**Kick-off: vertical cargo lift conveyor for carts**

Warehouses with two storeys keep asking us for a way to move loaded carts between floors without a driver or a passenger lift. We will build a two-floor vertical cargo lift conveyor, 30 a year.

**Load.** The rated load is 500 kg, counting everything that travels with the goods. The heaviest loaded cart is 380 kg. The usual cart is 600 mm wide, 520 mm long and 900 mm high, on 110 mm castors. Some carts are 1,050 mm wide.

**Work.** It must move 40 carts an hour in one direction, two shifts a day. One person pushes each cart on and off, on slopes no steeper than 1 in 10. Nobody rides.

**Building.**
- The floors are 4,000 mm apart.
- The upper floor has an opening of 1,900 x 2,300 mm, over a pit of the same plan, 300 mm deep.
- There is 4.2 m of height above the upper floor.
- Carts come and go on the same side at both floors, across one of the opening's long edges. There we may use 3.2 m of floor outward from that edge, 2.6 m wide.
- The machine may weigh 5.5 t.
- It stands indoors and dry, on a 400 V three-phase supply, inside the site's own fence.

**Safety.** If the suspension breaks or goes slack, or the load overruns a floor, the lift must stop and hold, even with one electrical fault present.

**Cost.** Aim for 55,000 euros to build, without control cabinet and site work.

**Our shop.** We are steel fabricators. At this volume no piece may need its own die or mould, and our longest fold is 2.5 m. Two fitters with a hoist put it up on site.

## Design

**What the building and the carts decide**

A 110 mm castor doesn't run well on a roller deck. On 60 mm rollers at 80 mm pitch it drops 10 mm between each pair (85 − √(85² − 40²)), and the cart is free to roll away. So each cart rides on a flat tray, which any roller can drive. A tray weighs about 65 kg and leaves 435 kg for the cart, against 380 kg. It is 1,192 mm wide inside, for the widest carts.

Trays must also come back. Each conveyor gets two tiers, with rolling surfaces 120 and 370 mm above the floor: loaded trays above, empty ones below. The carriage then brings an empty tray back on the trip that it makes anyway.

**Layouts weighed**

| Question | Option | Outcome |
|---|---|---|
| Reach the upper tier (tray floor at 396 mm) | Fixed ramp at 1 in 10 | 3.96 m long; only 3.2 m is free |
| | Scissor table, 100 mm closed | Needs a 1.26 m ramp; the landing grows to 3.4 m |
| | **Tray hung by its lips between two pedestals** | Tray floor comes down to 50 mm; 0.65 m ramp |
| Hoist | Winch without counterweight | 990 kg x 9.81 x 0.5 m/s = 4.9 kW |
| | **Chains and counterweight** | 3 kW |
| Counterweight | Concrete | 4.1 m tall at the same plan; with 4.1 m of travel it doesn't fit under the drive |
| | **Steel slabs** | 1.26 m tall |
| Empty-tray tiers | Rollers every 80 mm | 102 rollers in all |
| | **Wider pitch, 208 or 320 mm between the end pairs** | 74 rollers; the cost aim decides |

**Hoisting 500 kg with 3 kW**

The carriage weighs about 425 kg, or 490 kg with an empty tray below. The counterweight is 731 kg, so it balances 48% of the load. The shaft has two bad cases, on sprockets of 81 mm pitch radius:

- Full load with an empty tray: (990 − 731) x 9.81 x 0.081 = 206 Nm, plus 70 Nm to accelerate at 0.5 m/s².
- No tray at all: (731 − 425) x 9.81 x 0.081 = 243 Nm, plus 47 Nm.

The 24.5:1 gear motor gives 460 Nm at 0.5 m/s. Its 40 Nm brake holds 980 Nm at the shaft, before gear losses.

Four 16B chains carry the carriage. An even share is 990 x 9.81 / 4 = 2.4 kN each, against 60 kN. Two drop straight from the drive; two cross the head to idlers. The sprockets overhang their bearings, which puts about 740 Nm of bending on the 50 mm seat: 740,000 / 12,270 = 60 MPa. The bearing's press fit makes that about 130 MPa in fatigue, against some 250 MPa for C45. The gear case rides on the shaft and rubber mounts take its torque, so it needs no shimming.

**A broken chain, a slack one, an overrun**

Each carriage chain ends in a sprung rod. When the chain slackens, the spring drives the rod onto a safety switch. The contacts open after 3.5 mm, with 147 N/mm x 4.5 mm = 660 N left in the spring. An empty carriage pulls about 1,040 N per chain on average, and an estimated 890 N on the lightest one as it starts down, so normal running doesn't trip it. A final limit at each end opens 25 mm past level, before the buffers at 50 mm.

All six switches have two positive-opening contacts, in two channels that cut the hoist's torque and its brake supply. Two 10 kN safety gears grip the rails: 20 kN against the full carriage's 9.7 kN.

**Lowering a tray to the ramp**

A platform travels 400 mm between two pedestals, each with a 750 W gear motor and a 10B chain. Platform and load are about 635 kg. One side can hold it alone: 635 x 9.81 x 0.0507 = 316 Nm, against 350 Nm rated. Two S355 flats of 120 x 15 mm then carry half the weight across: 3.1 kN x 672 mm / 9,000 mm³ = 230 MPa, against 355 MPa. With a 380 kg cart right against that side of the tray it is (380 x 0.74 + 100) x 9.81 = 3.7 kN, and about 280 MPa.

Five wheels a side carry the tray's lips. Their motors give 12 Nm / 35 mm = 340 N a side. A tray needs about 250 N in all, for 0.3 m/s² and 2% rolling drag. A conveyor tier's 45 Nm gives 1,500 N.

The ramp's 4 mm plate alone would meet the floor as a square step, which a cart can only take when it is already rolling. Steel wedges 50 mm long lead up to it, at 3.7 / 50 = 1 in 13.5.

**A tower that goes up in pieces**

Posts are lipped channels of 200 x 100 x 5 mm, up to 1,980 mm long: two beam spacings, and inside our folding length. At about 17 kg/m they save a third over a rolled 200 mm channel, which helps the mass limit. The beams' tee ends also splice the posts. The carriage runs on two 60 mm drawn square tubes, set plumb in slots and joined on a turned spigot. A 900 mm cart on its tray passes 84 mm under the carriage's yokes.

**Pieces, materials and processes at 30 a year**

| Pieces | Material | Process and what it asks |
|---|---|---|
| Posts, beams, conveyor frames, tray decks | S235, 4 and 5 mm | Laser, fold; inside radius equals thickness |
| Uprights, yokes, legs, guides | S235 hollow section | Sawn, most drilled in jigs; welded sleeves where bolts would crush a wall |
| Drive plate, idler shelf, lugs, feet | S235 plate | Laser, some tapped |
| Ramp wedges, tray sills | S235 flat | Sawn, milled to their slope, welded |
| Platform beams, slide cheeks, platform ties | S355 | Laser or sawn, welded |
| Pedestal columns | S355 mast channel | Sawn, drilled |
| Carriage rails, chain tracks | S235 drawn tube, bright flat | Sawn, tapped, left bare and oiled |
| Counterweight | S235 bar | Sawn, drilled, on two M20 rods |
| Shaft, sprockets, idler pins | C45 | Turned; sprocket teeth milled and induction hardened |
| Covers, roof | DC01, 1.5 and 2 mm | Laser, fold |
| Slide pads, weight shoes | Acetal | Milled; cut from sheet |

Bought: 15 gear motors, rollers, bearings, chains, buffers, safety gears, tray stoppers, switches and sensors.

**Cables**

One trunk of 15 mm runs from a connector at the tower's foot to each of seven junction boxes, inside a front post where it climbs. The carriage's trunk hangs from mid-height in the free lane beside it. The hoist motor and its encoder have their own leads.

**Putting it up and keeping it running**

1. Anchor the base, raise all but the upper posts and bolt on the beams.
2. Fit the lower rails and lower the carriage in. Fit the final limits next, because a cam can't pass its lever.
3. Fit the counterweight, the upper posts and rails, and the head; hang the chains.
4. Roll one tray into the carriage, set the landings, wire up, feed in the other four trays and trip every safety switch.

Conveyor chains are tightened at slotted take-ups on the frames' outer side. Pedestal covers come off with screws.

**Check against the brief**

| Target | Verdict |
|---|---|
| 500 kg; 380 kg cart | Cart met by calculation: 435 kg left for it. For 500 kg the hoist needs 276 of its 460 Nm; the strength of carriage, head and tower is still to be worked out |
| 1,050 mm carts | Met: 1,192 mm inside the tray |
| 40 carts an hour | Met by calculation: 18 s of hoisting and four crossings of 9 to 10 s make about 55 s; with stops, about 60 an hour |
| Two shifts a day | To be tested, once the fatigue life of welds, chains and springs is worked out |
| Slope 1 in 10 | Met: wedge at the ramp's toe 1 in 13.5, ramp 1 in 13, tray sill 1 in 12 |
| One person pushes | To be tested, once the ramp is longer: 380 x 9.81 / 13 = 290 N up the present one, before rolling drag; the HSE guideline for a man starting a load is about 200 N |
| Floors, pit, opening | Met: 4,000 mm travel; 1.73 x 2.13 m over bolt heads in the opening |
| 4.2 m above upper floor | Met: 3.80 m |
| 3.2 x 2.6 m of floor | Met: 2.79 x 2.29 m |
| 5.5 t | About 4.9 t, estimated; to be weighed |
| 400 V supply, indoors and dry | Met: 15 gear motors for 400 V; boxes IP54 |
| Stop and hold with one fault | Missed on the platforms, whose ties and side beams can yield when one side lets go; to be tested on the carriage, once its safety gears are changed |
| No dies or moulds; 2.5 m folds | Met: our pieces are cut, folded, machined and welded; longest fold 1.98 m |
| Two fitters with a hoist | To be tested |
| 55,000 euros | Not costed; served by fewer return rollers, one hoist motor and stock sections |

Four things in the model that follows must change before release:

- The platform's ties have a margin of only 1.3 on yield when one side lets go with the cart standing against it, and a sudden release can double the stress, to 560 MPa; the side beams, just as thick, pass the same bending on to the slides. Ties, beams and welds must be made strong enough for that jolt, yet light enough for the lift that still holds, which already takes 1.5 x 316 = 474 Nm in it, against a peak of 500 Nm.
- If a fault keeps one safety gear's coil live, the other's 10 kN barely exceeds 9.7 kN. Cut both poles of each coil, or make each gear strong enough alone.
- The ramp must use the 0.4 m of floor still free: 1 in 22, or 170 N before drag. If that proves too hard, carts need a powered tug.
- The model sets the upper posts before the carriage, which then needs 2.93 + 1.51 = 4.44 m above the floor; there is 4.2 m. They must follow it, as in the steps above.

Trade-offs I accept:

- The carriage moves an estimated 3 to 4 mm on its springs and chains as a tray rolls on or off.
- Fifteen gear motors are a lot to buy, but they let every tier move by itself.

design.py (build123d, millimetres) builds the pieces and their assembly, and ends with product, the parts list, where each made piece names the folder of its shop programs. Part 1 of 5:

FILE: design.py
"""Two-floor vertical cargo lift conveyor for carts that ride on circulating trays.

X runs into the shaft, Y across it, Z up from the floor of the pit. Loaded trays ride on the upper
tier of each conveyor and empty ones return on the lower tier; each tier has its own drive.
"""
from collections import defaultdict
from contextlib import contextmanager
from math import atan2, cos, degrees, hypot, pi, radians, sin, tan

from build123d import *


UP, DOWN, FAR, NEAR, IN, OUT = (0, 0, 1), (0, 0, -1), (0, 1, 0), (0, -1, 0), (1, 0, 0), (-1, 0, 0)
SIDES = (1, -1)

# ---- Threads and chains
PITCH = {3: 0.5, 4: 0.7, 5: 0.8, 6: 1, 8: 1.25, 10: 1.5, 12: 1.75, 16: 2, 20: 2.5}
CLEAR = {3: 3.2, 4: 4.5, 5: 5.5, 6: 6.6, 8: 9, 10: 11, 12: 13.5, 16: 18, 20: 22}
HEXAGON = {6: (10, 4, 5.2), 8: (13, 5.3, 6.8), 10: (16, 6.4, 8.4), 12: (18, 7.5, 10.8),
           16: (24, 10, 14.8), 20: (30, 12.5, 18)}  # across flats, head, nut
WASHER = {6: (12, 6.4, 1.6), 8: (16, 8.4, 1.6), 12: (24, 13, 2.5), 20: (37, 21, 3)}
SLEEVE = {8: (18, 4), 10: (18, 3.5), 12: (22, 4), 16: (30, 6)}  # welded in where a bolt would crush a hollow section
SLEEVE_HOLE = {bolt: d + 0.25 for bolt, (d, _) in SLEEVE.items()}
CHAIN_16B, CHAIN_10B = (25.4, 15.88, 16), (15.875, 10.16, 9)  # ISO 606: pitch, roller, tooth width
CHAIN_08B, CHAIN_06B = (12.7, 8.51, 7.2), (9.525, 6.35, 5.2)
HOIST_TEETH, IDLER_TEETH, LIFT_TEETH, BED_TEETH, WHEEL_TEETH = 20, 15, 20, 15, 15
HOIST_R = CHAIN_16B[0] / 2 / sin(pi / HOIST_TEETH)
IDLER_R = CHAIN_16B[0] / 2 / sin(pi / IDLER_TEETH)
LIFT_R = CHAIN_10B[0] / 2 / sin(pi / LIFT_TEETH)
BED_R = CHAIN_08B[0] / 2 / sin(pi / BED_TEETH)
WHEEL_R = CHAIN_06B[0] / 2 / sin(pi / WHEEL_TEETH)

# ---- Building
PIT, RISE = 300, 4000
OVERRUN = 50
FLOORS = {"lower": PIT, "upper": PIT + RISE}

# ---- Tower
TOWER_X, TOWER_Y = 850, 1050  # half depth and half width
BASE_H, BASE_FLANGE, BASE_T, PAN_T = 140, 80, 5, 5
BASE_TOP, BASE_L = BASE_H + PAN_T, 2 * (TOWER_Y - BASE_T)
PROP_D, PROP_L = 40, BASE_H - 2 * BASE_T - 0.5  # between the joists' flanges under rails and buffers
BASE_GAUGE, ANCHOR_YS, SOCKET_ACCESS = 45, (-760, -250, 250, 760), 44
POST_W, POST_D, POST_LIP, POST_T, POST_L = 200, 100, 30, 5, 1980
POST_X, POST_Y = TOWER_X - POST_D / 2, TOWER_Y - POST_W / 2
SHAFT_Y = TOWER_Y - POST_W  # inner flanges of the posts
CROSS_BOLT_Y = SHAFT_Y + POST_D / 2
SPLICE_T, SPLICE_BOLT, RISER_D = 16, 55, 50
POST_ENTRY_D, POST_ENTRIES = 40, [(-40, -760), (-18, -450), (60, 100)]  # cable holes, from the post's middle
LEVELS = [BASE_TOP + POST_L / 2 * n for n in range(1, 7)]
DOOR_LEVELS = (LEVELS[0], LEVELS[4])  # no front beam here: the load passes
DOORS = dict(zip(FLOORS, DOOR_LEVELS))
BEAM_H, BEAM_FLANGE, BEAM_T = 80, 30, 4  # the front beams run from post to post
TEE_IN, TEE_OUT, TEE_H, TEE_BOLT, TEE_RELIEF = 45, 30, 140, 40, 10
DOOR_TAB, DOOR_EYE = 60, 38
SILL_BRACKET, SILL_X = (30, 85, 330), 25 - TOWER_X  # width, reach from the post, height
SILL_RISE = 70  # of each sill barrier over its tier's rollers
DECK_Z, DECK_T, TOWER_TOP = 7230, 12, 8000
DECK_TOP = DECK_Z + DECK_T
UPPER_POST_L, HEAD_POST_L = DECK_Z - LEVELS[-1], TOWER_TOP - DECK_TOP
HEAD_LEVELS = (7620, 7930)
HEAD_BEAM, HEAD_BEAM_L = (60, 120, 5), 1464  # with its caps, it leaves room for a fillet weld before each post
HEAD_CAP, HEAD_CAP_LAND = (POST_W, 30, 10), 8  # length, height at its tip, thickness
RAIL, RAIL_BOLT = (60, 60, 8), 18  # cold-drawn tube, bare and oiled; both lengths of a rail are cut from one
RAIL_SLOT = 17  # in the beams, to set the rails plumb
SPIGOT_D, SPIGOT_L, SPIGOT_LEAD, SPIGOT_PLUG = RAIL[0] - 2 * RAIL[2] - 0.1, 160, (1.5, 5), (14, 60)
RAIL_BACK = SHAFT_Y - BEAM_T
RAIL_Y, RAIL_FACE = RAIL_BACK - RAIL[1] / 2, RAIL_BACK - RAIL[1]
RAIL_JOINT, RAIL_TOP_BOLT = LEVELS[3], DECK_Z - HEAD_BEAM[1] / 2
BUFFER_H, BUFFER_STROKE, PIT_BUFFER_Y, PIT_BUFFER_STUD, TOP_BUFFER_Y = 45, 30, 500, 22, 725
BUFFER_BRACKET = (34, 88, 150, 25)  # notch, reach, height, thickness
SWITCH_XS, SWITCH_REACH = (-293, 257), 17  # the lower and the upper floor switch

# ---- Head cover
ROOF_Z, ROOF_T, ROOF_SKIRT = 8093, 2, 40
PANE_T, PANE_H, SIDE_PANE_L, REAR_PANE_L = 1.5, 845, 1480, 1680
CLADDING_XS = (-600, 0, 600)  # holes in every outer beam for the panes and the site's cladding
ROOF_X, ROOF_Y = (half + BEAM_T + PANE_T + 1 + ROOF_T for half in (TOWER_X, TOWER_Y))
STUB_D, STUB_X, STUB_Y = 16, TOWER_X - 17, TOWER_Y - 17
STUB_Z = HEAD_LEVELS[1] + BEAM_H / 2
ROOF_STUBS = [(s * x, y) for x, y in ((680, STUB_Y), (STUB_X, 150)) for s in SIDES]  # under each half

# ---- Hoist
DRIVE_PLATE_W, HOIST_Y, HOIST_H = 670, 865, 260
HANG_Y, WEIGHT_Y = 784, 946  # the chains drop here to the carriage and to the counterweight
NEAR_CHAIN_X, FAR_CHAIN_X = 360, 405
SPROCKET_L, SPROCKET_HUB, HUB_FILLET = FAR_CHAIN_X - NEAR_CHAIN_X, 90, 0.8
SHAFT_D, SEAT_D, SHOULDER_X = 60, 50, 258
SPROCKET_X = NEAR_CHAIN_X + CHAIN_16B[2] / 2 - SPROCKET_L
CAP_X, CAP_T, END_THREAD = SPROCKET_X + 2 * SPROCKET_L, 8, 36
SHAFT_END = CAP_X - 1
GEAR_KEY, SPROCKET_KEY = (160, 18, 11, 7), (80, 14, 9, 5.5)  # DIN 6885 A: length, width, height, depth
HUB_KEYWAY = SEAT_D / 2 + 3.8
MAIN_BEARING, IDLER_BEARING = (50, 90, 23, 62), (25, 52, 15, 33.6)  # bore, outside, width, inner ring
MAIN_JOURNAL, MAIN_SEAT, IDLER_SEAT = SEAT_D + 0.015, MAIN_BEARING[1] - 0.03, IDLER_BEARING[1] - 0.025  # m5, N7, N7
JOURNAL_X, SPROCKET_SEAT = SHOULDER_X + MAIN_BEARING[2] + 2, SEAT_D - 0.02  # g6
TOOTH_RELIEF = (2, 10, 2.5)  # leads the chain on: start inside the pitch circle, length, depth
STAND_T, STAND_W, STAND_D, STAND_LIP = 25, 110, 140, 80
STAND_FOOT, STAND_BOLT = (70, 240, 20), 95
STAND_X = SHOULDER_X + STAND_T / 2
GEARBOX, GEARBOX_FOOT, GEARBOX_BOLTS = (190, 310, 350), (260, 330, 35), (228, 240)
MOUNT_D, MOUNT_T, MOUNT_NECK = 40, 10, 22  # the gear case rides on the shaft, and rubber mounts take its torque
HOLLOW_SCREW_X = GEARBOX[0] / 2 + 10
HOIST_MOTOR_D, HOIST_MOTOR_L, HOIST_MOTOR_DROP, HOIST_TERMINALS = 176, 350, 15, (115, 290, -65)
IDLER_Y, IDLER_H, IDLER_W, IDLER_HUB, IDLER_LIP = 723, 80, 40, 75, 45
IDLER_GAP, IDLER_THREAD, CHEEK_T, SHELF_TAB = 10, 28, 10, (100, 660)
IDLER_SPAN = IDLER_W / 2 + IDLER_GAP + CHEEK_T

# ---- Counterweight
WEIGHT_Z, WEIGHT_L, SLAB, SLAB_R, SLABS, WEIGHT_BAR_H = 4570, 870, (85, 100), 5, 12, 30
WEIGHT_H = SLABS * SLAB[1] + 2 * WEIGHT_BAR_H
TIE_ROD_X, TIE_ROD_L, TIE_ROD_HOLE = 250, 1350, 21
BLADE, BLADE_X, BLADE_BOLT_X, BLADE_L = (40, 12), 460, 470, 5980
BLADE_SPACER, BLADE_SPACER_L = (18, 4), WEIGHT_Y - BLADE[1] / 2 - SHAFT_Y
SHOE, SHOE_X, SHOE_SCREW, SHOE_SLOT = (38, 80, 20), 420, (7, 27), (18.5, 14)

# ---- Conveyors
ROLLER_D, ROLLER_PITCH, ROLLER_FACE, AXLE_D, AXLE_HEX = 60, 80, (-675, 645), 15, 11
AXLE_END, AXLE_PLAY, AXLE_HOLE = 12, 0.5, 11.5  # beyond the web, inside it, across the hole's flats
TIERS, TIER_NAMES = (90, 340), ("return", "load")  # roller axes above the floor
RETURN_LEVEL, LOAD_LEVEL = (z + ROLLER_D / 2 for z in TIERS)
BED_Y, FRAME_H, FRAME_FLANGE, FRAME_T, BED_CHAIN_Y = 715, 100, 30, 4, 665
LANDING_X = -1540
BED_L = {"Landing": 1300, "Carriage": 1600}
BED_END = {"Landing": 600, "Carriage": 720}  # outermost rollers
RETURN_BAYS = {"Landing": 5, "Carriage": 4}
GUIDE, GUIDE_Y, GUIDE_MITRE, ARM_INSET = (25, 25, 2), 602, 60, 120
ARM_L = BED_Y - GUIDE_Y - GUIDE[0]
STRIP, STRIP_INSET, UNDER_ARM_X = (20, 13), 40, 40
DRIVE_OUT, DRIVE_OFFSET = 17, 70  # from a tier's end rollers to its drive and take-up sprockets
DRIVE_ZS, BED_MIDDLE = (TIERS[0] + DRIVE_OFFSET, TIERS[1] - DRIVE_OFFSET), sum(TIERS) / 2
DRIVE_FLAT, MOTOR_FLAT_W = (66, 204, 12), 120
TAKE_UP, TAKE_UP_THREAD = (-8, 14), 30  # a take-up's travel toward the bed's end, and its stud
BED_CASE_W, BED_MOTOR_D, BED_MOTOR_Y, BED_MOTOR_END = 100, 104, 54, 295
BED_MOTOR_SCREWS = [(x, z) for x in (-32, 32) for z in (-20, 70)]
END_STOP, END_STOP_X = (45, 36, 12), 730
STOPPER, STOPPER_FOOT, STOPPER_Y, STOPPER_INSET = (42, 130, 46), (80, 80, 8), 607, 40
STOPPER_BOLT, STOPPER_STROKE = (20, 70, 2), 20  # diameter, length, and what stands out when it is drawn back
STOPPER_SCREWS = [(s * 31, y) for s in SIDES for y in (33, 68)]  # from its nose
EYE_LUG, EYE_HOLE = (30, 88, 4), 72
LEG, LEG_L, FOOT, FOOT_ANCHOR = (60, 40, 3), 407, (110, 56, 8), 52
SHORT_LEG_L = 92  # under the motors
BED_TIE_D, BED_TIE_Z = 25, 24

# ---- Carriage, from the floor that it serves
UPRIGHT, UPRIGHT_X, UPRIGHT_Y, UPRIGHT_Z = (50, 50, 4), 275, 755, (-60, 1450)
GUARD_X, GUARD_BRIM, GUARD_T, GUARD_H = 430, 60, 4, 490
JOIST, JOIST_CAP_T, JOIST_BOLT = (50, 100, 4), 12, 25
JOIST_Z, JOIST_L = UPRIGHT_Z[0] + JOIST[1] / 2, 2 * (UPRIGHT_Y - GUARD_T - JOIST_CAP_T)
YOKE, YOKE_X, YOKE_L, YOKE_Z = (120, 50, 4), 370, 1630, 1405
YOKE_TOP, YOKE_TIE_L = YOKE_Z + YOKE[1] / 2, 2 * YOKE_X - YOKE[0]
GUIDE_ROLLER_D, GUIDE_PLAY, GUIDE_ZS = 70, 0.2, (-20, 1440)
GUIDE_ROLLER_X = (RAIL[0] + GUIDE_ROLLER_D) / 2 + GUIDE_PLAY
ROLLER_PLATE = (170, 70, 15)
PAD, PAD_SCREW, PAD_FLOOR, PAD_POCKET = (40, 60, 14.5), 16, 5, 13
CATCH, CATCH_DROP, CATCH_BOLT = (140, 80, 58), 100, 52
ROD_EYE, ROD_FLATS, ROD_PIN = (25, 44), 16, (8.3, 33)  # diameter and height; ISO 606 16B has 25.58 between its outer plates
ROD_KEEPER, ROD_SWITCH_GAP = (44, 38, 20), 2
ROD_LIFT, ROD_RISE = 6, 1  # off the yoke under the empty carriage, and further until the spring's two seats meet
CHAIN_ROD_L, CHAIN_ROD_THREAD, WEIGHT_ROD_L, WEIGHT_ROD_THREAD = 202, 70, 50, 44
SPRING_D, SPRING_WIRE, SPRING_L, SPRING_FREE, SEAT_T, SEAT_BORE = 54, 9, 90, 98, 6, 16.5
SEAT_L = SEAT_T + (SPRING_L - ROD_RISE) / 2
LUG, LUG_HOLES = (30, 63, 8), (30, 52)
FLAG_T, FLAG_LANE, FLAG_H = 20, 32, OVERRUN + BUFFER_STROKE + 10

# ---- Slack-chain and final limit switches to EN 50047, from midway between their fixing holes
SAFETY_BODY, SAFETY_TAIL, SAFETY_HEAD, SAFETY_GLAND, GLAND_PITCH = (31, 58, 30), 50, 22, (24, 22), 8
SAFETY_AXIS, SAFETY_SCREW_XS, ACTUATOR_D = SAFETY_BODY[2] / 2, (-10, 10), 8
PLUNGER_L, PLUNGER_TIP, PLUNGER_STROKE = 20, 22, 6
LEVER_PIVOT, LEVER_R, LEVER_ARM, LEVER_ROLLER, LEVER_X = 20, 30, (14, 4), (18, 8), 30
LEVER_OPENS, LEVER_SWING = 25, 75
SWITCH_PLATE_T, SWITCH_FOOT, SWITCH_LEG_X, SWITCH_LEG_END, SWITCH_SETTING = 5, (18, 10), 55, 16, 3
CHAIN_SWITCH_DROP = CHAIN_ROD_L - ROD_LIFT + ROD_SWITCH_GAP + PLUNGER_TIP  # from the top of the yoke
SWITCH_SLOT_YS = [CHAIN_SWITCH_DROP - YOKE[1] - hole for hole in LUG_HOLES]
LIMIT_DROP = sum(SWITCH_SLOT_YS) / 2  # from the middle of the switch beam
FINAL_LIMIT, LIMIT_CAM, CAM_SLOPE, CAM_OFFSET = OVERRUN / 2, (80, 30, 20), 45, 12
CAM_XS = (CAM_OFFSET - UPRIGHT_X, CAM_OFFSET + UPRIGHT_X)  # lower and upper, each in the lane beside its floor flag

# ---- Trays, carts and ramps
TRAY_L, TRAY_Y, TRAY_LIP, TRAY_H, TRAY_T = 860, 600, 50, 110, 4
BED_EYE_X = TRAY_L / 2 + 10  # just past the end of a centred tray
SOLE_T, SOLE_W, RIB, RIB_L, RIB_XS = 2, 1196, (40, 20, 2), 1184, (-405, -135, 135, 405)
PLUG_D, PLUG_YS = 10, range(-540, 541, 135)  # plug welds from the sole to the ribs
TRAY_XS = {"lower": -1470, "carriage": -170, "upper": -1620}
TRAY_DECK = SOLE_T + RIB[1] + TRAY_T
CHOCK, CHOCK_X, CHOCK_Y = (16, 485, 8), 357, 272
THRESHOLD, THRESHOLD_EDGE, THRESHOLD_SLOPE = (50, 2), 0.3, 1 / 12
CART, CART_DECK, CART_TUBE, CART_BEND, CART_BARS = (520, 600, 900), (125, 175), 25, 50, (310, 500)
CASTOR_D, CASTOR_W, CASTORS, CART_X = 110, 34, (400, 520), -85
CARTON = (230, 262, 185)
RAMP_L, RAMP_W, RAMP_H, RAMP_T, RAMP_RIB_YS = 600, 1220, 50, 4, (-590, -260, 0, 260, 590)
RAMP_X = -TRAY_L / 2 - 10
RAMP_TOE = (50, 600, 0.3)  # length, width of each half, height at its tip
FLOOR_T, FLOOR_END, UPPER_FLOOR_Y = 4, 465, 1145
FLOOR_STOP, FLOOR_STOP_LEAD, FLOOR_STOP_X, FLOOR_STOP_Y = (28, 70, 20), 10, TRAY_L / 2 + 2, 560

# ---- Tray lifters, from the middle of the lane; the platform from the underside of its tray
LIFTER_X, LIFT_LOW, LIFT_STROKE = -2645, RAMP_H - TRAY_DECK, 400
LIFT_POSE = {"lower": 330, "upper": LIFT_LOW}
LEVELLING = {"lower": LOAD_LEVEL - LIFT_POSE["lower"], "upper": RETURN_LEVEL - LIFT_POSE["upper"]}
PEDESTAL_L, PEDESTAL_W, PEDESTAL_H, PEDESTAL_Y = 800, 284, 1180, 837
SKIN_T, SKIN_SEAM, SKIN_SCREW_YS, PLATE_T = 1.5, 50, (-117, 90), 12
PEDESTAL_ANCHORS, TRUNK_HOLE, STOP_BUTTON = (320, 200), (-114, 40), (320, 1050)
FOOT_BARRIER = (PEDESTAL_L / 2 + 72, -130, RAMP_H + 15)  # it shines across the top of the ramp, clear of the platform
BARRIER_BRACKET, GAP_BRACKET, BARRIER_LEAD_Z = (88, 34, 60), (50, 34, 290), 130  # reach, foot, height
GAP_BARRIER_X, GAP_RISE = FLOOR_STOP_X + FLOOR_STOP_LEAD / 2, 95  # just behind a tray that is home, and over each tier's rollers
GAP_ZS = (RETURN_LEVEL + GAP_RISE, LOAD_LEVEL + GAP_RISE)
COLUMN, COLUMN_X, COLUMN_L = (65, 30, 6), 292.5, PEDESTAL_H - 2 * PLATE_T  # mast profile for combined bearings
END_SWITCH_Y, END_SWITCH_REACH = 15, 3  # beside the axial roller's track
COLUMN_LUG = (36, 50, 15)
LID_SCREW_X = COLUMN_X + COLUMN_LUG[0] / 2
SLIDE_X, SLIDE_T, SLIDE_W, SLIDE_ROLLER_ZS = 250, 12, 76, (70, 640)
SLIDE_ROLLER, AXIAL_ROLLER = (52.5, 19, 12), (14, 8, 36)  # diameter, width, and from the cheek to its start or its crown
SLIDE_THREAD, SLIDE_STUD_HOLE = 36, 16.5
STOP_H, STOP_X, STOP_Y = 20, 150, -97
SLIDE_Z = (PLATE_T + STOP_H - LIFT_LOW, PEDESTAL_H - PLATE_T - STOP_H - LIFT_LOW - LIFT_STROKE)
SLIDE_TIE_L, SLIDE_TIE_Z = 2 * (SLIDE_X - SLIDE_T), SLIDE_Z[1] - UPRIGHT[1] / 2
LIFT_CHAIN_Y, CHAIN_LUG, LIFT_IDLER_Z, IDLER_POST = -42, (36, 80, 15), 85, (50, 100, 20)
CHAIN_LUG_Z = SLIDE_TIE_Z - (UPRIGHT[1] + CHAIN_LUG[2]) / 2
LIFT_SHAFT, LIFT_KEY = 32, 10  # DIN 6885
LIFT_CASE, LIFT_CASE_Y, LIFT_CASE_BOLTS, LIFT_AXIS_H = (184, 80, 184), 19, (140, 50), 70
LIFT_MOTOR_D, LIFT_MOTOR_H, LIFT_CABLE = 110, 100, (200, 53)
HOOD_D, HOOD_LAP, HOOD_SCREW = 36, 26, (60, 14)
SIDE_BEAM_Y, SIDE_BEAM_T, SIDE_BEAM_Z = 672, 15, (-20, 100)
PLATFORM_TIE, PLATFORM_TIE_X, PLATFORM_TIE_Z = (120, 15), SLIDE_X - SLIDE_T / 2, -10
WHEEL_D, WHEEL_ROWS, WHEEL_TREAD, WHEEL_BORE = 70, (10, 25), (40, 70), 20
WHEEL_PITCH, WHEEL_COLLAR, TRANSFER_HUB = 200, 30, (32, 46)
WHEEL_XS, TRANSFER_X = [n * WHEEL_PITCH for n in range(-2, 3)], -WHEEL_PITCH / 2
WHEEL_Z = TRAY_H - TRAY_T - WHEEL_D / 2
TRANSFER_Y, TRANSFER_T, TRANSFER_SCREWS, TRANSFER_GLAND = 709, 8, (44, 106), (170, 36, 35)
TRAY_STOP = (12, 50, 70)

# ---- Bought units
END_PLUG = (3, 12)  # rim and depth
STUD_THREAD, SET_SCREW_L, SET_SCREW_Z, RETURN_REACH, ADJUSTER_L = 12, 10, 12, 20, 90
SENSOR_THREAD, SENSOR_L, SENSOR_REACH, SENSOR_NUT = 40, 55, 10, 6
CLAMP, CLAMP_AXIS, CLAMP_XS, CLAMP_Y, YOKE_CLAMP = (30, 26, 30), 17, (-450, 50, 450), SHAFT_Y + 17, (335, 640)
TRUNK_D, LOOP_XS, LOOP_Y, CABLE_ARM = 15, (740, 500), 785, (90, 30, 8)  # the travelling cable's fixed and moving legs

# ---- Junction boxes
BOX, BOX_WALL, BOX_SCREW, BOX_BAR = (120, 280, 66), 3, 87, (60, 200, 8)
BOX_PORT_D, BOX_PORTS = 22, [(x, z) for z in (22, 48) for x in (-35, 0, 35)]
TERMINAL_Y, TERMINAL_ROW, TERMINALS, TERMINAL_PITCH = 76, (70, 24, 40), 12, 5.2
BOARD, BOARD_HOLES, BOARD_Z = (100, 80, 1.6), (90, 70), 12
EARTH_BOSS, EARTH_HOLE, LUG_T, SPRING_WASHER = (14, 12), 20, 1.5, (12, 6.4, 0.5)
EARTH_STUD, SOCKET_XS, SOCKET_Y, PLUG_XS, PLUG_Y = (19, BOX_SCREW), [13.5 * (n - 2.5) for n in range(6)], 22, (-34, -2), -28
POST_BOX_DROP, PEDESTAL_BOX_Z, CARRIAGE_BOX = 220, 850, (175, 240)
CONNECTOR, CONNECTOR_Z, INSERTS = (132, 150, 60), 550, 3
LANDING_EARTH = (560, BED_Y, 70)
RISER_LANES = {  # of the rising cables, from the middle of their post: beside a box, and through a splice
    "far lift": ((-30, -78), (-8, -14)), "near lift": ((30, -78), (8, -14)), "floor box": ((-30, 78), (-8, 14)),
    "carriage": ((30, 78), (8, 14)), "hoist": ((0, -67), (0, 0)), "encoder": ((6, 67), (0, 21)), "earth": ((-15, 70), (-17, 0))}

# ---- Turned outlines as (radius, z), from the free end toward the chuck
IDLER_PIN = [(8.5, -90), (10, -88.5), (10, -58), (12, -58), (12.49, -57), (12.49, 0), (16, 0), (16, 36)]  # 25 g6
IDLER_BAR_HOLE = (8, 27)  # for a bar that holds the pin against its nut
SPRING_SEAT = [(13, SEAT_L), (14, SEAT_L - 1), (14, 12), (16.8, 12), (17.8, 11), (17.8, SEAT_T), (28, SEAT_T), (28, 0)]


def roller_xs(bed, tier):
    """Roller positions: close-set under loaded trays, wider under empty ones."""
    end, bays = BED_END[bed], RETURN_BAYS[bed]
    if tier == TIERS[1]:
        return list(range(-end, end + 1, ROLLER_PITCH))
    return [-end, *((end - ROLLER_PITCH) * (2 * n - bays) / bays for n in range(bays + 1)), end]


def arm_xs(bed, shift=0):
    return [n * (BED_END[bed] - ARM_INSET) + shift for n in (-1, 0, 1)]


def corner_x(bed):
    """The drive and take-up sprockets lie just beyond the end rollers, so that the chain turns these too."""
    return BED_END[bed] + DRIVE_OUT


def rod_outline(length):
    return [(6.5, -length), (8, 1.5 - length), (8, 0), (ROD_EYE[0] / 2, 0), (ROD_EYE[0] / 2, ROD_EYE[1])]


def corners(pitches, z=0):
    return [(i * pitches[0] / 2, j * pitches[1] / 2, z) for i in SIDES for j in SIDES]


# ======== Features that many pieces share

STANDING = (Align.CENTER, Align.CENTER, Align.MIN)


def at(point, way=UP, side=None):
    """A place whose z axis points the given way."""
    return Plane(origin=Vector(point), x_dir=side or (FAR if way[0] else IN), z_dir=way).location


def block(xs, ys, zs, mode=Mode.ADD):
    with Locations(tuple(sum(span) / 2 for span in (xs, ys, zs))):
        Box(*(abs(span[1] - span[0]) for span in (xs, ys, zs)), mode=mode)


def boss(d, length, points=((0, 0, 0),), way=UP, mode=Mode.ADD):
    with Locations(*[at(point, way) for point in points]):
        Cylinder(d / 2, length, align=STANDING, mode=mode)


def holes(d, depth, points=((0, 0, 0),), way=UP):
    boss(d, depth, points, way, Mode.SUBTRACT)


def blind_threads(d, depth, points, way):
    """Tapped holes, drilled three pitches deeper than their thread."""
    core, drilled = round(d - PITCH[d], 1) / 2, depth + 3 * PITCH[d]
    holes(d, depth, points, way)
    holes(2 * core, drilled, points, way)
    with Locations(*[at(point, way) * Pos(0, 0, drilled) for point in points]):
        Cone(core, 0, core / tan(radians(59)), align=STANDING, mode=Mode.SUBTRACT)


def polygon(points):
    with BuildSketch() as sketch:
        Polygon(*points, align=None)
    return sketch.sketch


def turned(outline, bore=0):
    """Half section of a turned piece, to revolve about Z."""
    return Plane.XZ * polygon([(bore / 2, outline[0][1]), *outline, (bore / 2, outline[-1][1])])


def hexagon(flats, z=0):
    with BuildSketch(Plane.XY.offset(z)) as sketch:
        RegularPolygon(flats / 2, 6, major_radius=False)
    return sketch.sketch


def tube(w, h, wall):
    with BuildSketch() as sketch:
        RectangleRounded(w, h, 1.5 * wall)
        RectangleRounded(w - 2 * wall, h - 2 * wall, wall / 2, mode=Mode.SUBTRACT)
    return sketch.sketch


def channel(web, flange, wall):
    """Rolled channel with its back on the y axis, open toward +x."""
    with BuildSketch() as sketch:
        Rectangle(flange, web, align=(Align.MIN, Align.CENTER))
        with Locations((wall, 0)):
            Rectangle(flange, web - 2 * wall, align=(Align.MIN, Align.CENTER), mode=Mode.SUBTRACT)
    return sketch.sketch


def folded(points, t):
    """Section of a sheet that lies left of the points, with square bends of inside radius t."""
    path = [Vector(point) for point in points]
    lefts = [Vector(UP).cross(b - a).normalized() for a, b in zip(path, path[1:])]
    shifts = [lefts[0], *(a + b for a, b in zip(lefts, lefts[1:])), lefts[-1]]
    back = [point + shift * t for point, shift in zip(path, shifts)]
    with BuildSketch() as sketch:
        Polygon(*path, *back[::-1], align=None)
        for n, (a, b) in enumerate(zip(lefts, lefts[1:]), 1):
            outer, inner = (path[n], back[n]) if a.cross(b).Z > 0 else (back[n], path[n])
            fillet(sketch.vertices().sort_by_distance(inner)[0], t)
            fillet(sketch.vertices().sort_by_distance(outer)[0], 2 * t)
    return sketch.sketch


def tooth_gap(chain, teeth):
    """One sprocket gap on the x axis: pitch radius, seat radius, end of the seat, end of the flank."""
    pitch, roller, _ = chain
    radius, seat, wrap = pitch / 2 / sin(pi / teeth), 0.51 * roller, radians(62)
    root = Vector(radius - seat * cos(wrap), seat * sin(wrap))
    return radius, seat, root, root + Vector(sin(wrap), cos(wrap)) * 0.63 * roller


def sprocket(chain, teeth, z):
    """Tooth outline on the lower face of a row whose middle is at z."""
    radius, seat, root, tip = tooth_gap(chain, teeth)
    step = 360 / teeth
    spots = [(tip.X, -tip.Y), (root.X, -root.Y), (radius - seat, 0), root, tip]
    with BuildSketch(Plane.XY.offset(z - chain[2] / 2)) as sketch:
        with BuildLine():
            for n in range(teeth):
                a, b, c, d, e = (Vector(spot).rotate(Axis.Z, n * step) for spot in spots)
                Line(a, b)
                ThreePointArc(b, c, d)
                Line(d, e)
                Line(e, a.rotate(Axis.Z, step))
        make_face()
    return sketch.sketch


def bar(x, y, z):
    with BuildPart() as part:
        Box(x, y, z, align=STANDING)
    return part.part


def ring(outside, bore, length):
    with BuildPart() as part:
        Cylinder(outside / 2, length, align=STANDING)
        holes(bore, length)
    return part.part


# ======== Base and tower

def make_base_side():
    return bar(2 * TOWER_X, BASE_T, BASE_H)


def make_base_end():
    with BuildPart() as part:
        extrude(Plane.XZ * channel(BASE_H, BASE_FLANGE, BASE_T), BASE_L / 2, both=True)
        holes(CLEAR[16], BASE_H, [(POST_D / 2, i * POST_Y + j * SPLICE_BOLT) for i in SIDES for j in SIDES])
        holes(CLEAR[20], BASE_H, [(BASE_GAUGE, y) for y in ANCHOR_YS], DOWN)
        holes(SOCKET_ACCESS, BASE_H, [(BASE_GAUGE, y) for y in ANCHOR_YS])
    return part.part


def make_base_joist():
    with BuildPart() as part:
        extrude(Plane.XZ * channel(BASE_H, BASE_FLANGE, BASE_T), BASE_L / 2, both=True)
        holes(CLEAR[10], BASE_H, [(BASE_GAUGE, s * PIT_BUFFER_Y) for s in SIDES])
    return part.part


def make_joist_prop():
    with BuildPart() as part:
        Cylinder(PROP_D / 2, PROP_L, align=STANDING)
        blind_threads(10, 15, [(0, 0, PROP_L)], DOWN)
    return part.part


def make_pan():
    """One half of the pit pan, from the tower's middle outward."""
    with BuildPart() as part:
        block((-TOWER_X, TOWER_X), (0, TOWER_Y), (0, PAN_T))
        holes(CLEAR[16], PAN_T, [(i * POST_X, POST_Y + j * SPLICE_BOLT) for i in SIDES for j in SIDES])
        holes(CLEAR[10], PAN_T, [(s * UPRIGHT_X, PIT_BUFFER_Y) for s in SIDES])
    return part.part


def post(length, bolt_heights):
    """Lipped channel, web on x = 0, with the beams' holes in its web and both flanges."""
    half, lip = POST_W / 2, POST_W / 2 - POST_LIP
    zs = [z - length / 2 for z in bolt_heights]
    with BuildPart() as part:
        section = [(POST_D, lip), (POST_D, half), (0, half), (0, -half), (POST_D, -half), (POST_D, -lip)]
        extrude(folded(section, POST_T), length / 2, both=True)
        holes(CLEAR[16], POST_W, [(POST_D / 2, -half, z) for z in zs], FAR)
        holes(CLEAR[16], POST_T, [(0, CROSS_BOLT_Y - POST_Y, z) for z in zs], IN)
    return part.part


def make_post():
    return post(POST_L, [TEE_BOLT, POST_L / 2 - TEE_BOLT, POST_L / 2 + TEE_BOLT, POST_L - TEE_BOLT])


def make_riser_post():
    with BuildPart() as part:
        add(make_post())
        holes(POST_ENTRY_D, POST_T, [(0, y, z) for y, z in POST_ENTRIES], IN)
    return part.part


def make_upper_post_left():
    return post(UPPER_POST_L, [TEE_BOLT])


def make_upper_post_right():
    return mirror(make_upper_post_left(), Plane.XZ)


def make_head_post_left():
    return post(HEAD_POST_L, [z + s * TEE_BOLT - DECK_TOP for z in HEAD_LEVELS for s in SIDES])


def make_head_post_right():
    return mirror(make_head_post_left(), Plane.XZ)


def post_plate(t, bolt_hole=0):
    """Plate welded into the end of a post; the cables rise through the splices."""
    with BuildPart() as part:
        Box(POST_D - 2 * POST_T - 0.4, POST_W - 2 * POST_T - 0.4, t, align=STANDING)
        fillet(part.edges().filter_by(Axis.Z), POST_T + 1)
        if bolt_hole:
            holes(bolt_hole, t, [(0, s * SPLICE_BOLT) for s in SIDES])
            holes(RISER_D, t)
    return part.part


def make_post_foot():
    return post_plate(SPLICE_T, CLEAR[16])


def make_post_cap():
    return post_plate(SPLICE_T, 16)


def make_top_cap():
    return post_plate(POST_T)


def beam(bolt_x, hole_d, hole_xs, rail_slots=False):
    """Channel along X whose web runs on into a tee at each end; the tees also splice the posts."""
    tee, half = bolt_x - TEE_IN, BEAM_H / 2
    with BuildPart() as part:
        section = [(BEAM_FLANGE, half), (-BEAM_T, half), (-BEAM_T, -half), (BEAM_FLANGE, -half)]
        extrude(Plane.YZ * folded(section, BEAM_T), tee - TEE_RELIEF, both=True)
        with BuildSketch(Plane.XZ):
            Rectangle(2 * bolt_x, BEAM_H - 5 * BEAM_T)
            with GridLocations(tee + bolt_x + TEE_OUT, 0, 2, 1):
                RectangleRounded(TEE_IN + TEE_OUT, TEE_H, BEAM_T)
            with GridLocations(2 * bolt_x, 2 * TEE_BOLT, 2, 2):
                Circle(CLEAR[16] / 2, mode=Mode.SUBTRACT)
        extrude(amount=BEAM_T)
        if rail_slots:
            with BuildSketch(Plane.XZ), GridLocations(0, 2 * RAIL_BOLT, 1, 2):
                SlotOverall(RAIL_SLOT, CLEAR[8])
            extrude(amount=BEAM_T, mode=Mode.SUBTRACT)
        holes(hole_d, BEAM_T, [(x, 0) for x in hole_xs], NEAR)
    return part.part


def make_side_beam():
    return beam(POST_X, CLEAR[6], CLADDING_XS)


def make_cross_beam():
    return beam(CROSS_BOLT_Y, CLEAR[6], CLADDING_XS)


def make_rail_beam():
    return beam(POST_X, CLEAR[8], [s * BLADE_BOLT_X for s in SIDES], True)


def make_switch_beam():
    """It has the holes for the floor switch and the final limit of either floor."""
    with BuildPart() as part:
        add(beam(POST_X, 12, SWITCH_XS, True))
        holes(CLEAR[6], BEAM_T, [(x + LEVER_X + SWITCH_LEG_X, 0, y - LIMIT_DROP) for x in CAM_XS for y in SWITCH_SLOT_YS], NEAR)
    return part.part


def make_door_bracket():
    """Tee beside an opening, with a tab for the light barrier that sees a cart in the doorway."""
    tab = TEE_IN + TEE_RELIEF + 2 * BEAM_T
    with BuildPart() as part:
        extrude(folded([(tab, -DOOR_TAB), (tab, 0), (0, 0)], BEAM_T), DOOR_TAB / 2, both=True)
        with BuildSketch(Plane.XZ):
            with Locations(((TEE_IN - TEE_OUT) / 2, 0)):
                RectangleRounded(TEE_IN + TEE_OUT, TEE_H, BEAM_T)
        extrude(amount=BEAM_T)
        holes(CLEAR[16], BEAM_T, [(0, 0, s * TEE_BOLT) for s in SIDES], NEAR)
        holes(12, BEAM_T, [(tab, -DOOR_EYE)], OUT)
    return part.part


def make_sill_bracket():
    """Carries a light barrier for each tier, which sees a tray in the gap between landing and carriage."""
    width, reach, height = SILL_BRACKET
    with BuildPart() as part:
        section = [(0, height / 2), (-reach, height / 2), (-reach, -height / 2), (0, -height / 2)]
        extrude(Plane.YZ * folded(section, BEAM_T), width / 2, both=True)
        holes(12, BEAM_T, [(0, -reach, z - BED_MIDDLE) for z in TIERS], FAR)
    return part.part


def rail(bottom, top):
    heights = [z + s * RAIL_BOLT for z in LEVELS for s in SIDES] + [RAIL_TOP_BOLT]
    with BuildPart() as part:
        extrude(tube(*RAIL), top - bottom)
        holes(8, RAIL[1], [(0, 0, z - bottom) for z in heights if bottom < z < top], FAR)
    return part.part


def make_lower_rail():
    with BuildPart() as part:
        add(rail(BASE_TOP, RAIL_JOINT))
        holes(SPIGOT_PLUG[0], RAIL[1], [(0, 0, RAIL_JOINT - BASE_TOP - SPIGOT_PLUG[1])], FAR)  # plug weld to the spigot
    return part.part


def make_upper_rail():
    return rail(RAIL_JOINT, DECK_Z)


def spigot_end():
    (depth, length), end = SPIGOT_LEAD, SPIGOT_L / 2
    return [(SPIGOT_D / 2 - depth, end), (SPIGOT_D / 2, end - length)]


def make_rail_spigot():
    """Turned to suit the rail's bore, it keeps the running faces flush at the joint; the holes clear the rail bolts."""
    with BuildPart() as part:
        revolve(turned([(r, -z) for r, z in spigot_end()] + spigot_end()[::-1]), Axis.Z)
        holes(CLEAR[10], SPIGOT_D, [(-SPIGOT_D / 2, 0, s * RAIL_BOLT) for s in SIDES], IN)
    return part.part


def make_buffer_bracket():
    """The notch lets the carriage's roller plate rise while the buffer gives."""
    notch, reach, height, t = BUFFER_BRACKET
    outline = [(0, BUFFER_STROKE), (notch, BUFFER_STROKE), (notch, 0), (reach, 0), (reach, BUFFER_H), (0, height)]
    with BuildPart() as part:
        extrude(Plane.YZ * polygon(outline), t / 2, both=True)
        blind_threads(10, 15, [(0, RAIL_FACE - TOP_BUFFER_Y)], UP)
    return part.part


def make_weight_rail():
    with BuildPart() as part:
        Box(*BLADE, BLADE_L, align=STANDING)
        holes(8, BLADE[1], [(BLADE_BOLT_X - BLADE_X, BLADE[1] / 2, z - BASE_TOP) for z in LEVELS], NEAR)
    return part.part


def pipe(section, length):
    d, wall = section
    return ring(d, d - 2 * wall, length)


def make_rail_spacer():
    return pipe(BLADE_SPACER, BLADE_SPACER_L)


def make_head_sleeve():
    return pipe(SLEEVE[8], HEAD_BEAM[0])


def make_leg_sleeve():
    return pipe(SLEEVE[10], LEG[1])


def make_joist_sleeve():
    return pipe(SLEEVE[12], UPRIGHT[1])


def make_yoke_sleeve():
    return pipe(SLEEVE[16], UPRIGHT[1])


# ======== Head

def make_head_beam():
    with BuildPart() as part:
        extrude(Plane.YZ * tube(*HEAD_BEAM), HEAD_BEAM_L / 2, both=True)
        holes(SLEEVE_HOLE[8], HEAD_BEAM[0], [(0, -HEAD_BEAM[0] / 2)], FAR)
    return part.part


def make_head_beam_cap():
    """Closes the beam, and spreads its load and twist over the whole width of the post; origin on the beam's inner top edge."""
    (length, tip, t), land = HEAD_CAP, HEAD_CAP_LAND
    width, depth = (size + land for size in HEAD_BEAM[:2])
    outline = [(-land, 0), (-land, -depth), (width, -depth), (length - land, -tip), (length - land, 0)]
    with BuildPart() as part:
        extrude(Plane.YZ * polygon(outline), t / 2, both=True)
    return part.part


def make_drive_plate():
    """Origin under the middle of the hoist shaft."""
    edge, drop = HOIST_Y - TOWER_Y, WEIGHT_Y - HANG_Y
    with BuildPart() as part:
        block((-TOWER_X, TOWER_X), (edge, edge + DRIVE_PLATE_W), (0, DECK_T))
        with BuildSketch():
            with GridLocations(NEAR_CHAIN_X + FAR_CHAIN_X, drop, 2, 2):
                RectangleRounded(100, 56, 8)
        extrude(amount=DECK_T, mode=Mode.SUBTRACT)
        holes(CLEAR[16], DECK_T, [(i * POST_X, HOIST_Y - POST_Y + j * SPLICE_BOLT) for i in SIDES for j in SIDES])
        holes(CLEAR[16], DECK_T, corners((2 * STAND_X, 2 * STAND_BOLT)))
        holes(MOUNT_NECK, DECK_T, corners(GEARBOX_BOLTS))
    return part.part


def make_idler_shelf():
    """Strip over the far head beam with a tab under each idler; origin between the posts"""
    back, front = RAIL_BACK + HEAD_BEAM[0] - POST_Y, RAIL_BACK - POST_Y
    with BuildPart() as part:
        block((-TOWER_X, TOWER_X), (front - 10, back + 10), (0, DECK_T))
        for s in SIDES:
            block((s * (HEAD_BEAM_L / 2 - 10), s * TOWER_X), (front, POST_W / 2), (0, DECK_T))
            x = s * FAR_CHAIN_X
            block((x - SHELF_TAB[0] / 2, x + SHELF_TAB[0] / 2), (SHELF_TAB[1] - POST_Y, front), (0, DECK_T))
        holes(RISER_D, DECK_T, [(s * FAR_CHAIN_X, HANG_Y - POST_Y) for s in SIDES] + [(-POST_X, 0)])
        holes(CLEAR[16], DECK_T, corners((2 * POST_X, 2 * SPLICE_BOLT)))
    return part.part


def idler_cheek(hole):
    """Its tail reaches over the head beam and stiffens the shelf."""
    radius, tail = 55, RAIL_BACK + HEAD_BEAM[0] - IDLER_Y
    with BuildPart() as part:
        with BuildSketch():
            with BuildLine():
                Polyline((-radius, 0), (-radius, -IDLER_H), (tail, -IDLER_H), (tail, 20 - IDLER_H), (radius, -30), (radius, 0))
                ThreePointArc((radius, 0), (0, radius), (-radius, 0))
            make_face()
            Circle(hole / 2, mode=Mode.SUBTRACT)
        extrude(amount=CHEEK_T)
    return part.part


def make_nut_cheek():
    return idler_cheek(IDLER_BEARING[0] + 0.5)


def make_pin_cheek():
    """The pin's thick end slides in it, so the nut clamps the bearings whatever the gap between the welded cheeks."""
    return idler_cheek(2 * IDLER_PIN[-1][0] + 0.5)


def circles(part, d):
    return part.edges().filter_by(GeomType.CIRCLE).filter_by(lambda edge: abs(edge.radius - d / 2) < 0.01).sort_by(Axis.Z)


def relieve_teeth(radius, z):
    inside, length, depth = TOOTH_RELIEF
    for s in SIDES:
        start, flank = radius - inside, z + s * CHAIN_16B[2] / 2
        revolve(Plane.XZ * polygon([(start, flank), (start + length, flank), (start + length, flank - s * depth)]), Axis.Z, mode=Mode.SUBTRACT)


def make_idler_sprocket():
    width = IDLER_BEARING[2]
    with BuildPart() as part:
        Cylinder(IDLER_HUB / 2, IDLER_W)
        extrude(sprocket(CHAIN_16B, IDLER_TEETH, 0), CHAIN_16B[2])
        fillet(circles(part, IDLER_HUB)[1:3], HUB_FILLET)
        relieve_teeth(IDLER_R, 0)
        Hole(IDLER_LIP / 2)
        holes(IDLER_SEAT, width, [(0, 0, -IDLER_W / 2), (0, 0, IDLER_W / 2 - width)])  # bearings 6205
        ends = part.faces().sort_by(Axis.Z)
        chamfer(ends[0].edges() + ends[-1].edges(), 0.5)
    return part.part


def make_idler_pin():
    with BuildPart() as part:
        revolve(turned(IDLER_PIN), Axis.Z)
        with Locations(at((0, 0, IDLER_BAR_HOLE[1]), IN)):
            Hole(IDLER_BAR_HOLE[0] / 2)
    return part.part


def make_idler_spacer():
    return ring(32, IDLER_BEARING[0] + 0.2, IDLER_GAP)


def make_drive_shaft():
    seat, journal, middle = SPROCKET_SEAT / 2, MAIN_JOURNAL / 2, SHAFT_D / 2
    half = [(middle, SHOULDER_X - 1), (middle - 1, SHOULDER_X), (journal, SHOULDER_X), (journal, JOURNAL_X - 1), (seat, JOURNAL_X),
            (seat, SHAFT_END - 1), (seat - 1, SHAFT_END)]
    with BuildPart() as part:
        revolve(turned([(r, -z) for r, z in half[::-1]] + half), Axis.Z)
        for (length, width, _, depth), radius, z in shaft_keyways():
            with BuildSketch(Plane.YZ.offset(radius - depth)):
                with Locations((0, z)):
                    SlotOverall(length, width, rotation=90)
            extrude(amount=depth, mode=Mode.SUBTRACT)
        blind_threads(16, END_THREAD, [(0, 0, SHAFT_END)], DOWN)
        blind_threads(16, END_THREAD, [(0, 0, -SHAFT_END)], UP)
    return part.part


def shaft_keyways():
    """Key, radius of its seat, place along the shaft."""
    return [(GEAR_KEY, SHAFT_D / 2, 0), *((SPROCKET_KEY, SEAT_D / 2, s * (SPROCKET_X + SPROCKET_L)) for s in SIDES)]


def make_drive_sprocket():
    with BuildPart() as part:
        Cylinder(SPROCKET_HUB / 2, SPROCKET_L, align=STANDING)
        extrude(sprocket(CHAIN_16B, HOIST_TEETH, SPROCKET_L - CHAIN_16B[2] / 2), CHAIN_16B[2])
        fillet(circles(part, SPROCKET_HUB)[-1], HUB_FILLET)
        relieve_teeth(HOIST_R, SPROCKET_L - CHAIN_16B[2] / 2)
        holes(SEAT_D, SPROCKET_L)
        chamfer(circles(part, SEAT_D), 1)
        block((0, HUB_KEYWAY), (-SPROCKET_KEY[1] / 2, SPROCKET_KEY[1] / 2), (0, SPROCKET_L), Mode.SUBTRACT)
    return part.part


def make_shaft_spacer():
    return ring(SHAFT_D, SEAT_D + 0.2, SPROCKET_X - SHOULDER_X - MAIN_BEARING[2])


def make_shaft_cap():
    return ring(70, CLEAR[16], CAP_T)


def make_bearing_stand():
    with BuildPart() as part:
        with BuildSketch():
            Circle(STAND_D / 2)
            Rectangle(STAND_W, HOIST_H - STAND_FOOT[2], align=(Align.CENTER, Align.MAX))
        extrude(amount=STAND_T)
        holes(STAND_LIP, STAND_T)
        holes(MAIN_SEAT, MAIN_BEARING[2])  # bearing 22210
        chamfer(part.faces().sort_by(Axis.Z)[0].inner_wires()[0].edges(), 0.5)
    return part.part


def make_stand_foot():
    with BuildPart() as part:
        Box(*STAND_FOOT, align=STANDING)
        fillet(part.edges().filter_by(Axis.Z), 15)
        holes(CLEAR[16], STAND_FOOT[2], [(0, s * STAND_BOLT) for s in SIDES])
    return part.part


def make_roof():
    """One of two shallow pans whose skirts meet in the middle; a whole roof is wider than a sheet"""
    x, y, relief, hem = ROOF_X, ROOF_Y / 2, 4 * ROOF_T, ROOF_T - ROOF_SKIRT
    with BuildPart() as part:
        for plane, half, length in ((Plane.YZ, y, x), (Plane.XZ, x, y)):
            section = [(half, hem), (half, ROOF_T), (-half, ROOF_T), (-half, hem)]
            extrude(plane * folded(section, ROOF_T), length - relief, both=True)
        holes(CLEAR[6], ROOF_T, [(u, v - y) for u, v in ROOF_STUBS])
    return part.part


def pane_screws(z=0):
    return [(x, level - DECK_TOP, z) for x in CLADDING_XS for level in HEAD_LEVELS]


def pane(length):
    with BuildPart() as part:
        block((-length / 2, length / 2), (0, PANE_H), (0, PANE_T))
        holes(CLEAR[6], PANE_T, pane_screws())
    return part.part


def make_side_pane():
    return pane(SIDE_PANE_L)


def make_rear_pane():
    return pane(REAR_PANE_L)

def make_roof_stub():
    with BuildPart() as part:
        Cylinder(STUB_D / 2, ROOF_Z - STUB_Z, align=STANDING)
        blind_threads(6, 16, [(0, 0, ROOF_Z - STUB_Z)], DOWN)
    return part.part


# ======== Counterweight and chain ends

def make_weight_slab():
    with BuildPart() as part:
        Box(WEIGHT_L, *SLAB)
        fillet(part.edges().filter_by(Axis.X), SLAB_R)
        with GridLocations(2 * TIE_ROD_X, 0, 2, 1):
            Hole(TIE_ROD_HOLE / 2)
    return part.part


def weight_bar(shoe_z, inward, chain_xs=()):
    with BuildPart() as part:
        Box(WEIGHT_L, SLAB[0], WEIGHT_BAR_H, align=STANDING)
        holes(TIE_ROD_HOLE, WEIGHT_BAR_H, [(s * TIE_ROD_X, 0) for s in SIDES])
        blind_threads(6, 11, corners((2 * (SHOE_X + SHOE_SCREW[0]), 2 * SHOE_SCREW[1]), shoe_z), inward)
        for x in chain_xs:
            holes(16, WEIGHT_BAR_H, [(s * x, 0) for s in SIDES])
    return part.part


def make_weight_foot():
    return weight_bar(0, UP)


def make_weight_head():
    return weight_bar(WEIGHT_BAR_H, DOWN, (NEAR_CHAIN_X, FAR_CHAIN_X))


def make_weight_shoe():
    length, width, t = SHOE
    with BuildPart() as part:
        with BuildSketch():
            Rectangle(length, width, align=(Align.MIN, Align.CENTER))
            with Locations((SHOE_SLOT[0], 0)):
                Rectangle(length, SHOE_SLOT[1], align=(Align.MIN, Align.CENTER), mode=Mode.SUBTRACT)
        extrude(amount=t)
        chamfer(part.edges().filter_by(Axis.Z).group_by(Axis.X)[-1], 2)
        holes(CLEAR[6], t, [(SHOE_SCREW[0], s * SHOE_SCREW[1]) for s in SIDES])
    return part.part


def chain_rod(length):
    """M16 rod whose eye fills the connecting link of a 16B chain as an inner link would; its flats lie along the pin."""
    d, height = ROD_EYE
    with BuildPart() as part:
        revolve(turned(rod_outline(length)), Axis.Z)
        for s in SIDES:
            block((-d, d), (s * ROD_FLATS / 2, s * d), (0, height), Mode.SUBTRACT)
        holes(ROD_PIN[0], d, [(-d / 2, 0, ROD_PIN[1])], IN)
    return part.part


def make_chain_rod():
    return chain_rod(CHAIN_ROD_L)


def make_weight_rod():
    return chain_rod(WEIGHT_ROD_L)


def make_rod_keeper():
    """The rod's flats slide in its slot, so that the chain can't twist."""
    with BuildPart() as part:
        with BuildSketch():
            RectangleRounded(*ROD_KEEPER[:2], 6)
            RectangleRounded(ROD_EYE[0] + 0.8, ROD_FLATS + 0.8, 2, mode=Mode.SUBTRACT)
        extrude(amount=ROD_KEEPER[2])
    return part.part


def make_chain_spring():
    """147 N/mm: it keeps its chain taut, and drives the rod of a slack or broken one onto its switch."""
    return ring(SPRING_D, SPRING_D - 2 * SPRING_WIRE, SPRING_L)


def make_spring_seat():
    """The noses of a pair meet and carry the payload, so that the carriage stays level as a tray rolls on or off."""
    with BuildPart() as part:
        revolve(turned(SPRING_SEAT, SEAT_BORE), Axis.Z)
    return part.part


# ======== Carriage

def make_upright():
    bottom, top = UPRIGHT_Z
    heights = (JOIST_Z - JOIST_BOLT, JOIST_Z + JOIST_BOLT)
    with BuildPart() as part:
        extrude(tube(*UPRIGHT), top - bottom)
        holes(SLEEVE_HOLE[12], UPRIGHT[1], [(0, -UPRIGHT[1] / 2, z - bottom) for z in heights], FAR)
        holes(SLEEVE_HOLE[16], UPRIGHT[1], [(0, -UPRIGHT[1] / 2, YOKE_Z - bottom)], FAR)
    return part.part


def make_side_guard():
    """Hat section: its brims carry the conveyor frames and its crown the uprights."""
    crown, depth = GUARD_X - GUARD_BRIM, UPRIGHT_Y - BED_Y - GUARD_T
    with BuildPart() as part:
        extrude(folded([(-GUARD_X, 0), (-crown, 0), (-crown, depth), (crown, depth), (crown, 0), (GUARD_X, 0)], GUARD_T), GUARD_H)
        holes(CLEAR[12], GUARD_T, [(i * UPRIGHT_X, depth, JOIST[1] / 2 + j * JOIST_BOLT) for i in SIDES for j in SIDES], FAR)
        axles = [(x, 0, z - UPRIGHT_Z[0]) for z in TIERS for x in roller_xs("Carriage", z) if crown < abs(x) < GUARD_X]
        holes(AXLE_D + 1, GUARD_T, axles, FAR)
    return part.part


def make_carriage_joist():
    with BuildPart() as part:
        extrude(Plane.XZ * tube(*JOIST), JOIST_L / 2, both=True)
    return part.part


def make_joist_cap():
    with BuildPart() as part:
        Box(JOIST[0], JOIST[1], JOIST_CAP_T, align=STANDING)
        fillet(part.edges().filter_by(Axis.Z), 1.5 * JOIST[2])
        holes(12, JOIST_CAP_T, [(0, s * JOIST_BOLT) for s in SIDES])
    return part.part


def make_yoke():
    """A sleeve round each chain rod, welded in and dressed flush, shares its pull between both walls."""
    with BuildPart() as part:
        extrude(Plane.XZ * tube(*YOKE), YOKE_L / 2, both=True)
        with Locations((NEAR_CHAIN_X - YOKE_X, -HANG_Y), (FAR_CHAIN_X - YOKE_X, HANG_Y)):
            Hole(SLEEVE_HOLE[16] / 2)
    return part.part


def make_yoke_tie():
    with BuildPart() as part:
        extrude(Plane.YZ * tube(*UPRIGHT), YOKE_TIE_L / 2, both=True)
        holes(SLEEVE_HOLE[16], UPRIGHT[0], [(s * UPRIGHT_X, -UPRIGHT[0] / 2) for s in SIDES], FAR)
    return part.part


def roller_plate(with_catch):
    width, height, t = ROLLER_PLATE
    with BuildPart() as part:
        block((-width / 2, width / 2), (-CATCH_DROP - CATCH[1] / 2 if with_catch else -height / 2, height / 2), (0, t))
        fillet(part.edges().filter_by(Axis.Z), 10)
        holes(12, t, [(s * GUIDE_ROLLER_X, 0) for s in SIDES])
        holes(6, t, [(0, s * PAD_SCREW) for s in SIDES])
        if with_catch:
            holes(10, t, [(s * CATCH_BOLT, -CATCH_DROP) for s in SIDES])
    return part.part


def make_lower_roller_plate():
    return roller_plate(False)


def make_upper_roller_plate():
    return roller_plate(True)


def make_slide_pad():
    with BuildPart() as part:
        Box(*PAD, align=STANDING)
        chamfer(part.edges().group_by(Axis.Z)[-1], 1)
        with Locations(*[(0, s * PAD_SCREW, PAD[2]) for s in SIDES]):
            CounterBoreHole(CLEAR[6] / 2, PAD_POCKET / 2, PAD[2] - PAD_FLOOR)
    return part.part


def sensor_lug(size, d, heights):
    with BuildPart() as part:
        Box(*size, align=(Align.CENTER, Align.MIN, Align.MIN))
        fillet(part.edges().filter_by(Axis.Z).group_by(Axis.Y)[-1], 6)
        holes(d, size[2], [(0, y) for y in heights])
    return part.part


def make_sensor_lug():
    return sensor_lug(LUG, 6, LUG_HOLES)


def make_eye_lug():
    return sensor_lug(EYE_LUG, 12, [EYE_HOLE])


def make_switch_plate():
    """Its foot carries a safety switch, and the slots in its leg set where that trips"""
    (toe, instep), top = SWITCH_FOOT, max(SWITCH_SLOT_YS) + SWITCH_LEG_END
    front, back = (s * LUG[0] / 2 - SWITCH_LEG_X for s in SIDES)
    with BuildPart() as part:
        with BuildSketch() as sketch:
            Polygon((back, -SAFETY_TAIL), (toe, -SAFETY_TAIL), (toe, instep), (front, instep), (front, top), (back, top), align=None)
            fillet(sketch.vertices(), SWITCH_PLATE_T)
            with Locations(*[(-SWITCH_LEG_X, y) for y in SWITCH_SLOT_YS]):
                SlotCenterToCenter(2 * SWITCH_SETTING, CLEAR[6], rotation=90, mode=Mode.SUBTRACT)
        extrude(amount=SWITCH_PLATE_T / 2, both=True)
        with Locations(*[(x, 0) for x in SAFETY_SCREW_XS]):
            Hole(2)
    return part.part


def make_cable_arm():
    return bar(*CABLE_ARM)


def make_floor_flag():
    """Its edge reaches the floor switch at level."""
    with BuildPart() as part:
        block((-FLAG_LANE, 0), (0, FLAG_H), (0, FLAG_T))
    return part.part


def make_limit_cam():
    """Its slope forces the final limit open before the buffers, and its flat keeps it open through their stroke"""
    length, height, width = LIMIT_CAM
    with BuildPart() as part:
        extrude(polygon([(0, 0), (length, 0), (length, height), (height / tan(radians(CAM_SLOPE)), height)]), width / 2, both=True)
    return part.part


def make_end_stop():
    with BuildPart() as part:
        Box(*END_STOP, align=STANDING)
        holes(8, END_STOP[2])
    return part.part


# ======== Conveyors

def bed_frame(bed, tier):
    """Channel with its web on y = 0; hexagon holes keep the roller axles from turning."""
    half = FRAME_H / 2
    with BuildPart() as part:
        section = [(-FRAME_FLANGE, -half), (0, -half), (0, half), (-FRAME_FLANGE, half)]
        extrude(Plane.YZ * folded(section, FRAME_T), BED_L[bed] / 2, both=True)
        with BuildSketch(Plane.XZ):
            with Locations(*[(x, 0) for x in roller_xs(bed, tier)]):
                RegularPolygon(AXLE_HOLE / 2, 6, major_radius=False)
        extrude(amount=FRAME_T, mode=Mode.SUBTRACT)
    return part.part


def make_landing_lower_frame():
    return bed_frame("Landing", TIERS[0])


def make_landing_upper_frame():
    return bed_frame("Landing", TIERS[1])


def make_carriage_lower_frame():
    return bed_frame("Carriage", TIERS[0])


def make_carriage_upper_frame():
    return bed_frame("Carriage", TIERS[1])


def tray_guide(bed):
    """Its mitred ends lead a tray in."""
    end, half, lead = BED_L[bed] / 2, GUIDE[0] / 2, GUIDE[0] * tan(radians(GUIDE_MITRE))
    with BuildPart() as part:
        extrude(Plane.YZ * tube(*GUIDE), end, both=True)
        for s in SIDES:
            extrude(polygon([(s * end, half), (s * (end - lead), -half), (s * end, -half)]), GUIDE[1], both=True, mode=Mode.SUBTRACT)
    return part.part


def make_landing_guide():
    return tray_guide("Landing")


def make_carriage_guide():
    return tray_guide("Carriage")


def make_guide_arm():
    with BuildPart() as part:
        extrude(Plane.XZ * tube(*GUIDE), ARM_L, NEAR)
        with Locations((0, BED_CHAIN_Y - BED_Y)):
            Hole(CLEAR[5] / 2)
    return part.part


def chain_track(bed):
    """Bright steel flat, oiled with the chain, which it holds in the roller sprockets from arm to arm."""
    with BuildPart() as part:
        Box(2 * (BED_END[bed] - STRIP_INSET), *STRIP, align=STANDING)
        holes(5, STRIP[1], [(x, 0) for x in arm_xs(bed) + arm_xs(bed, UNDER_ARM_X)])
    return part.part


def make_landing_chain_track():
    return chain_track("Landing")
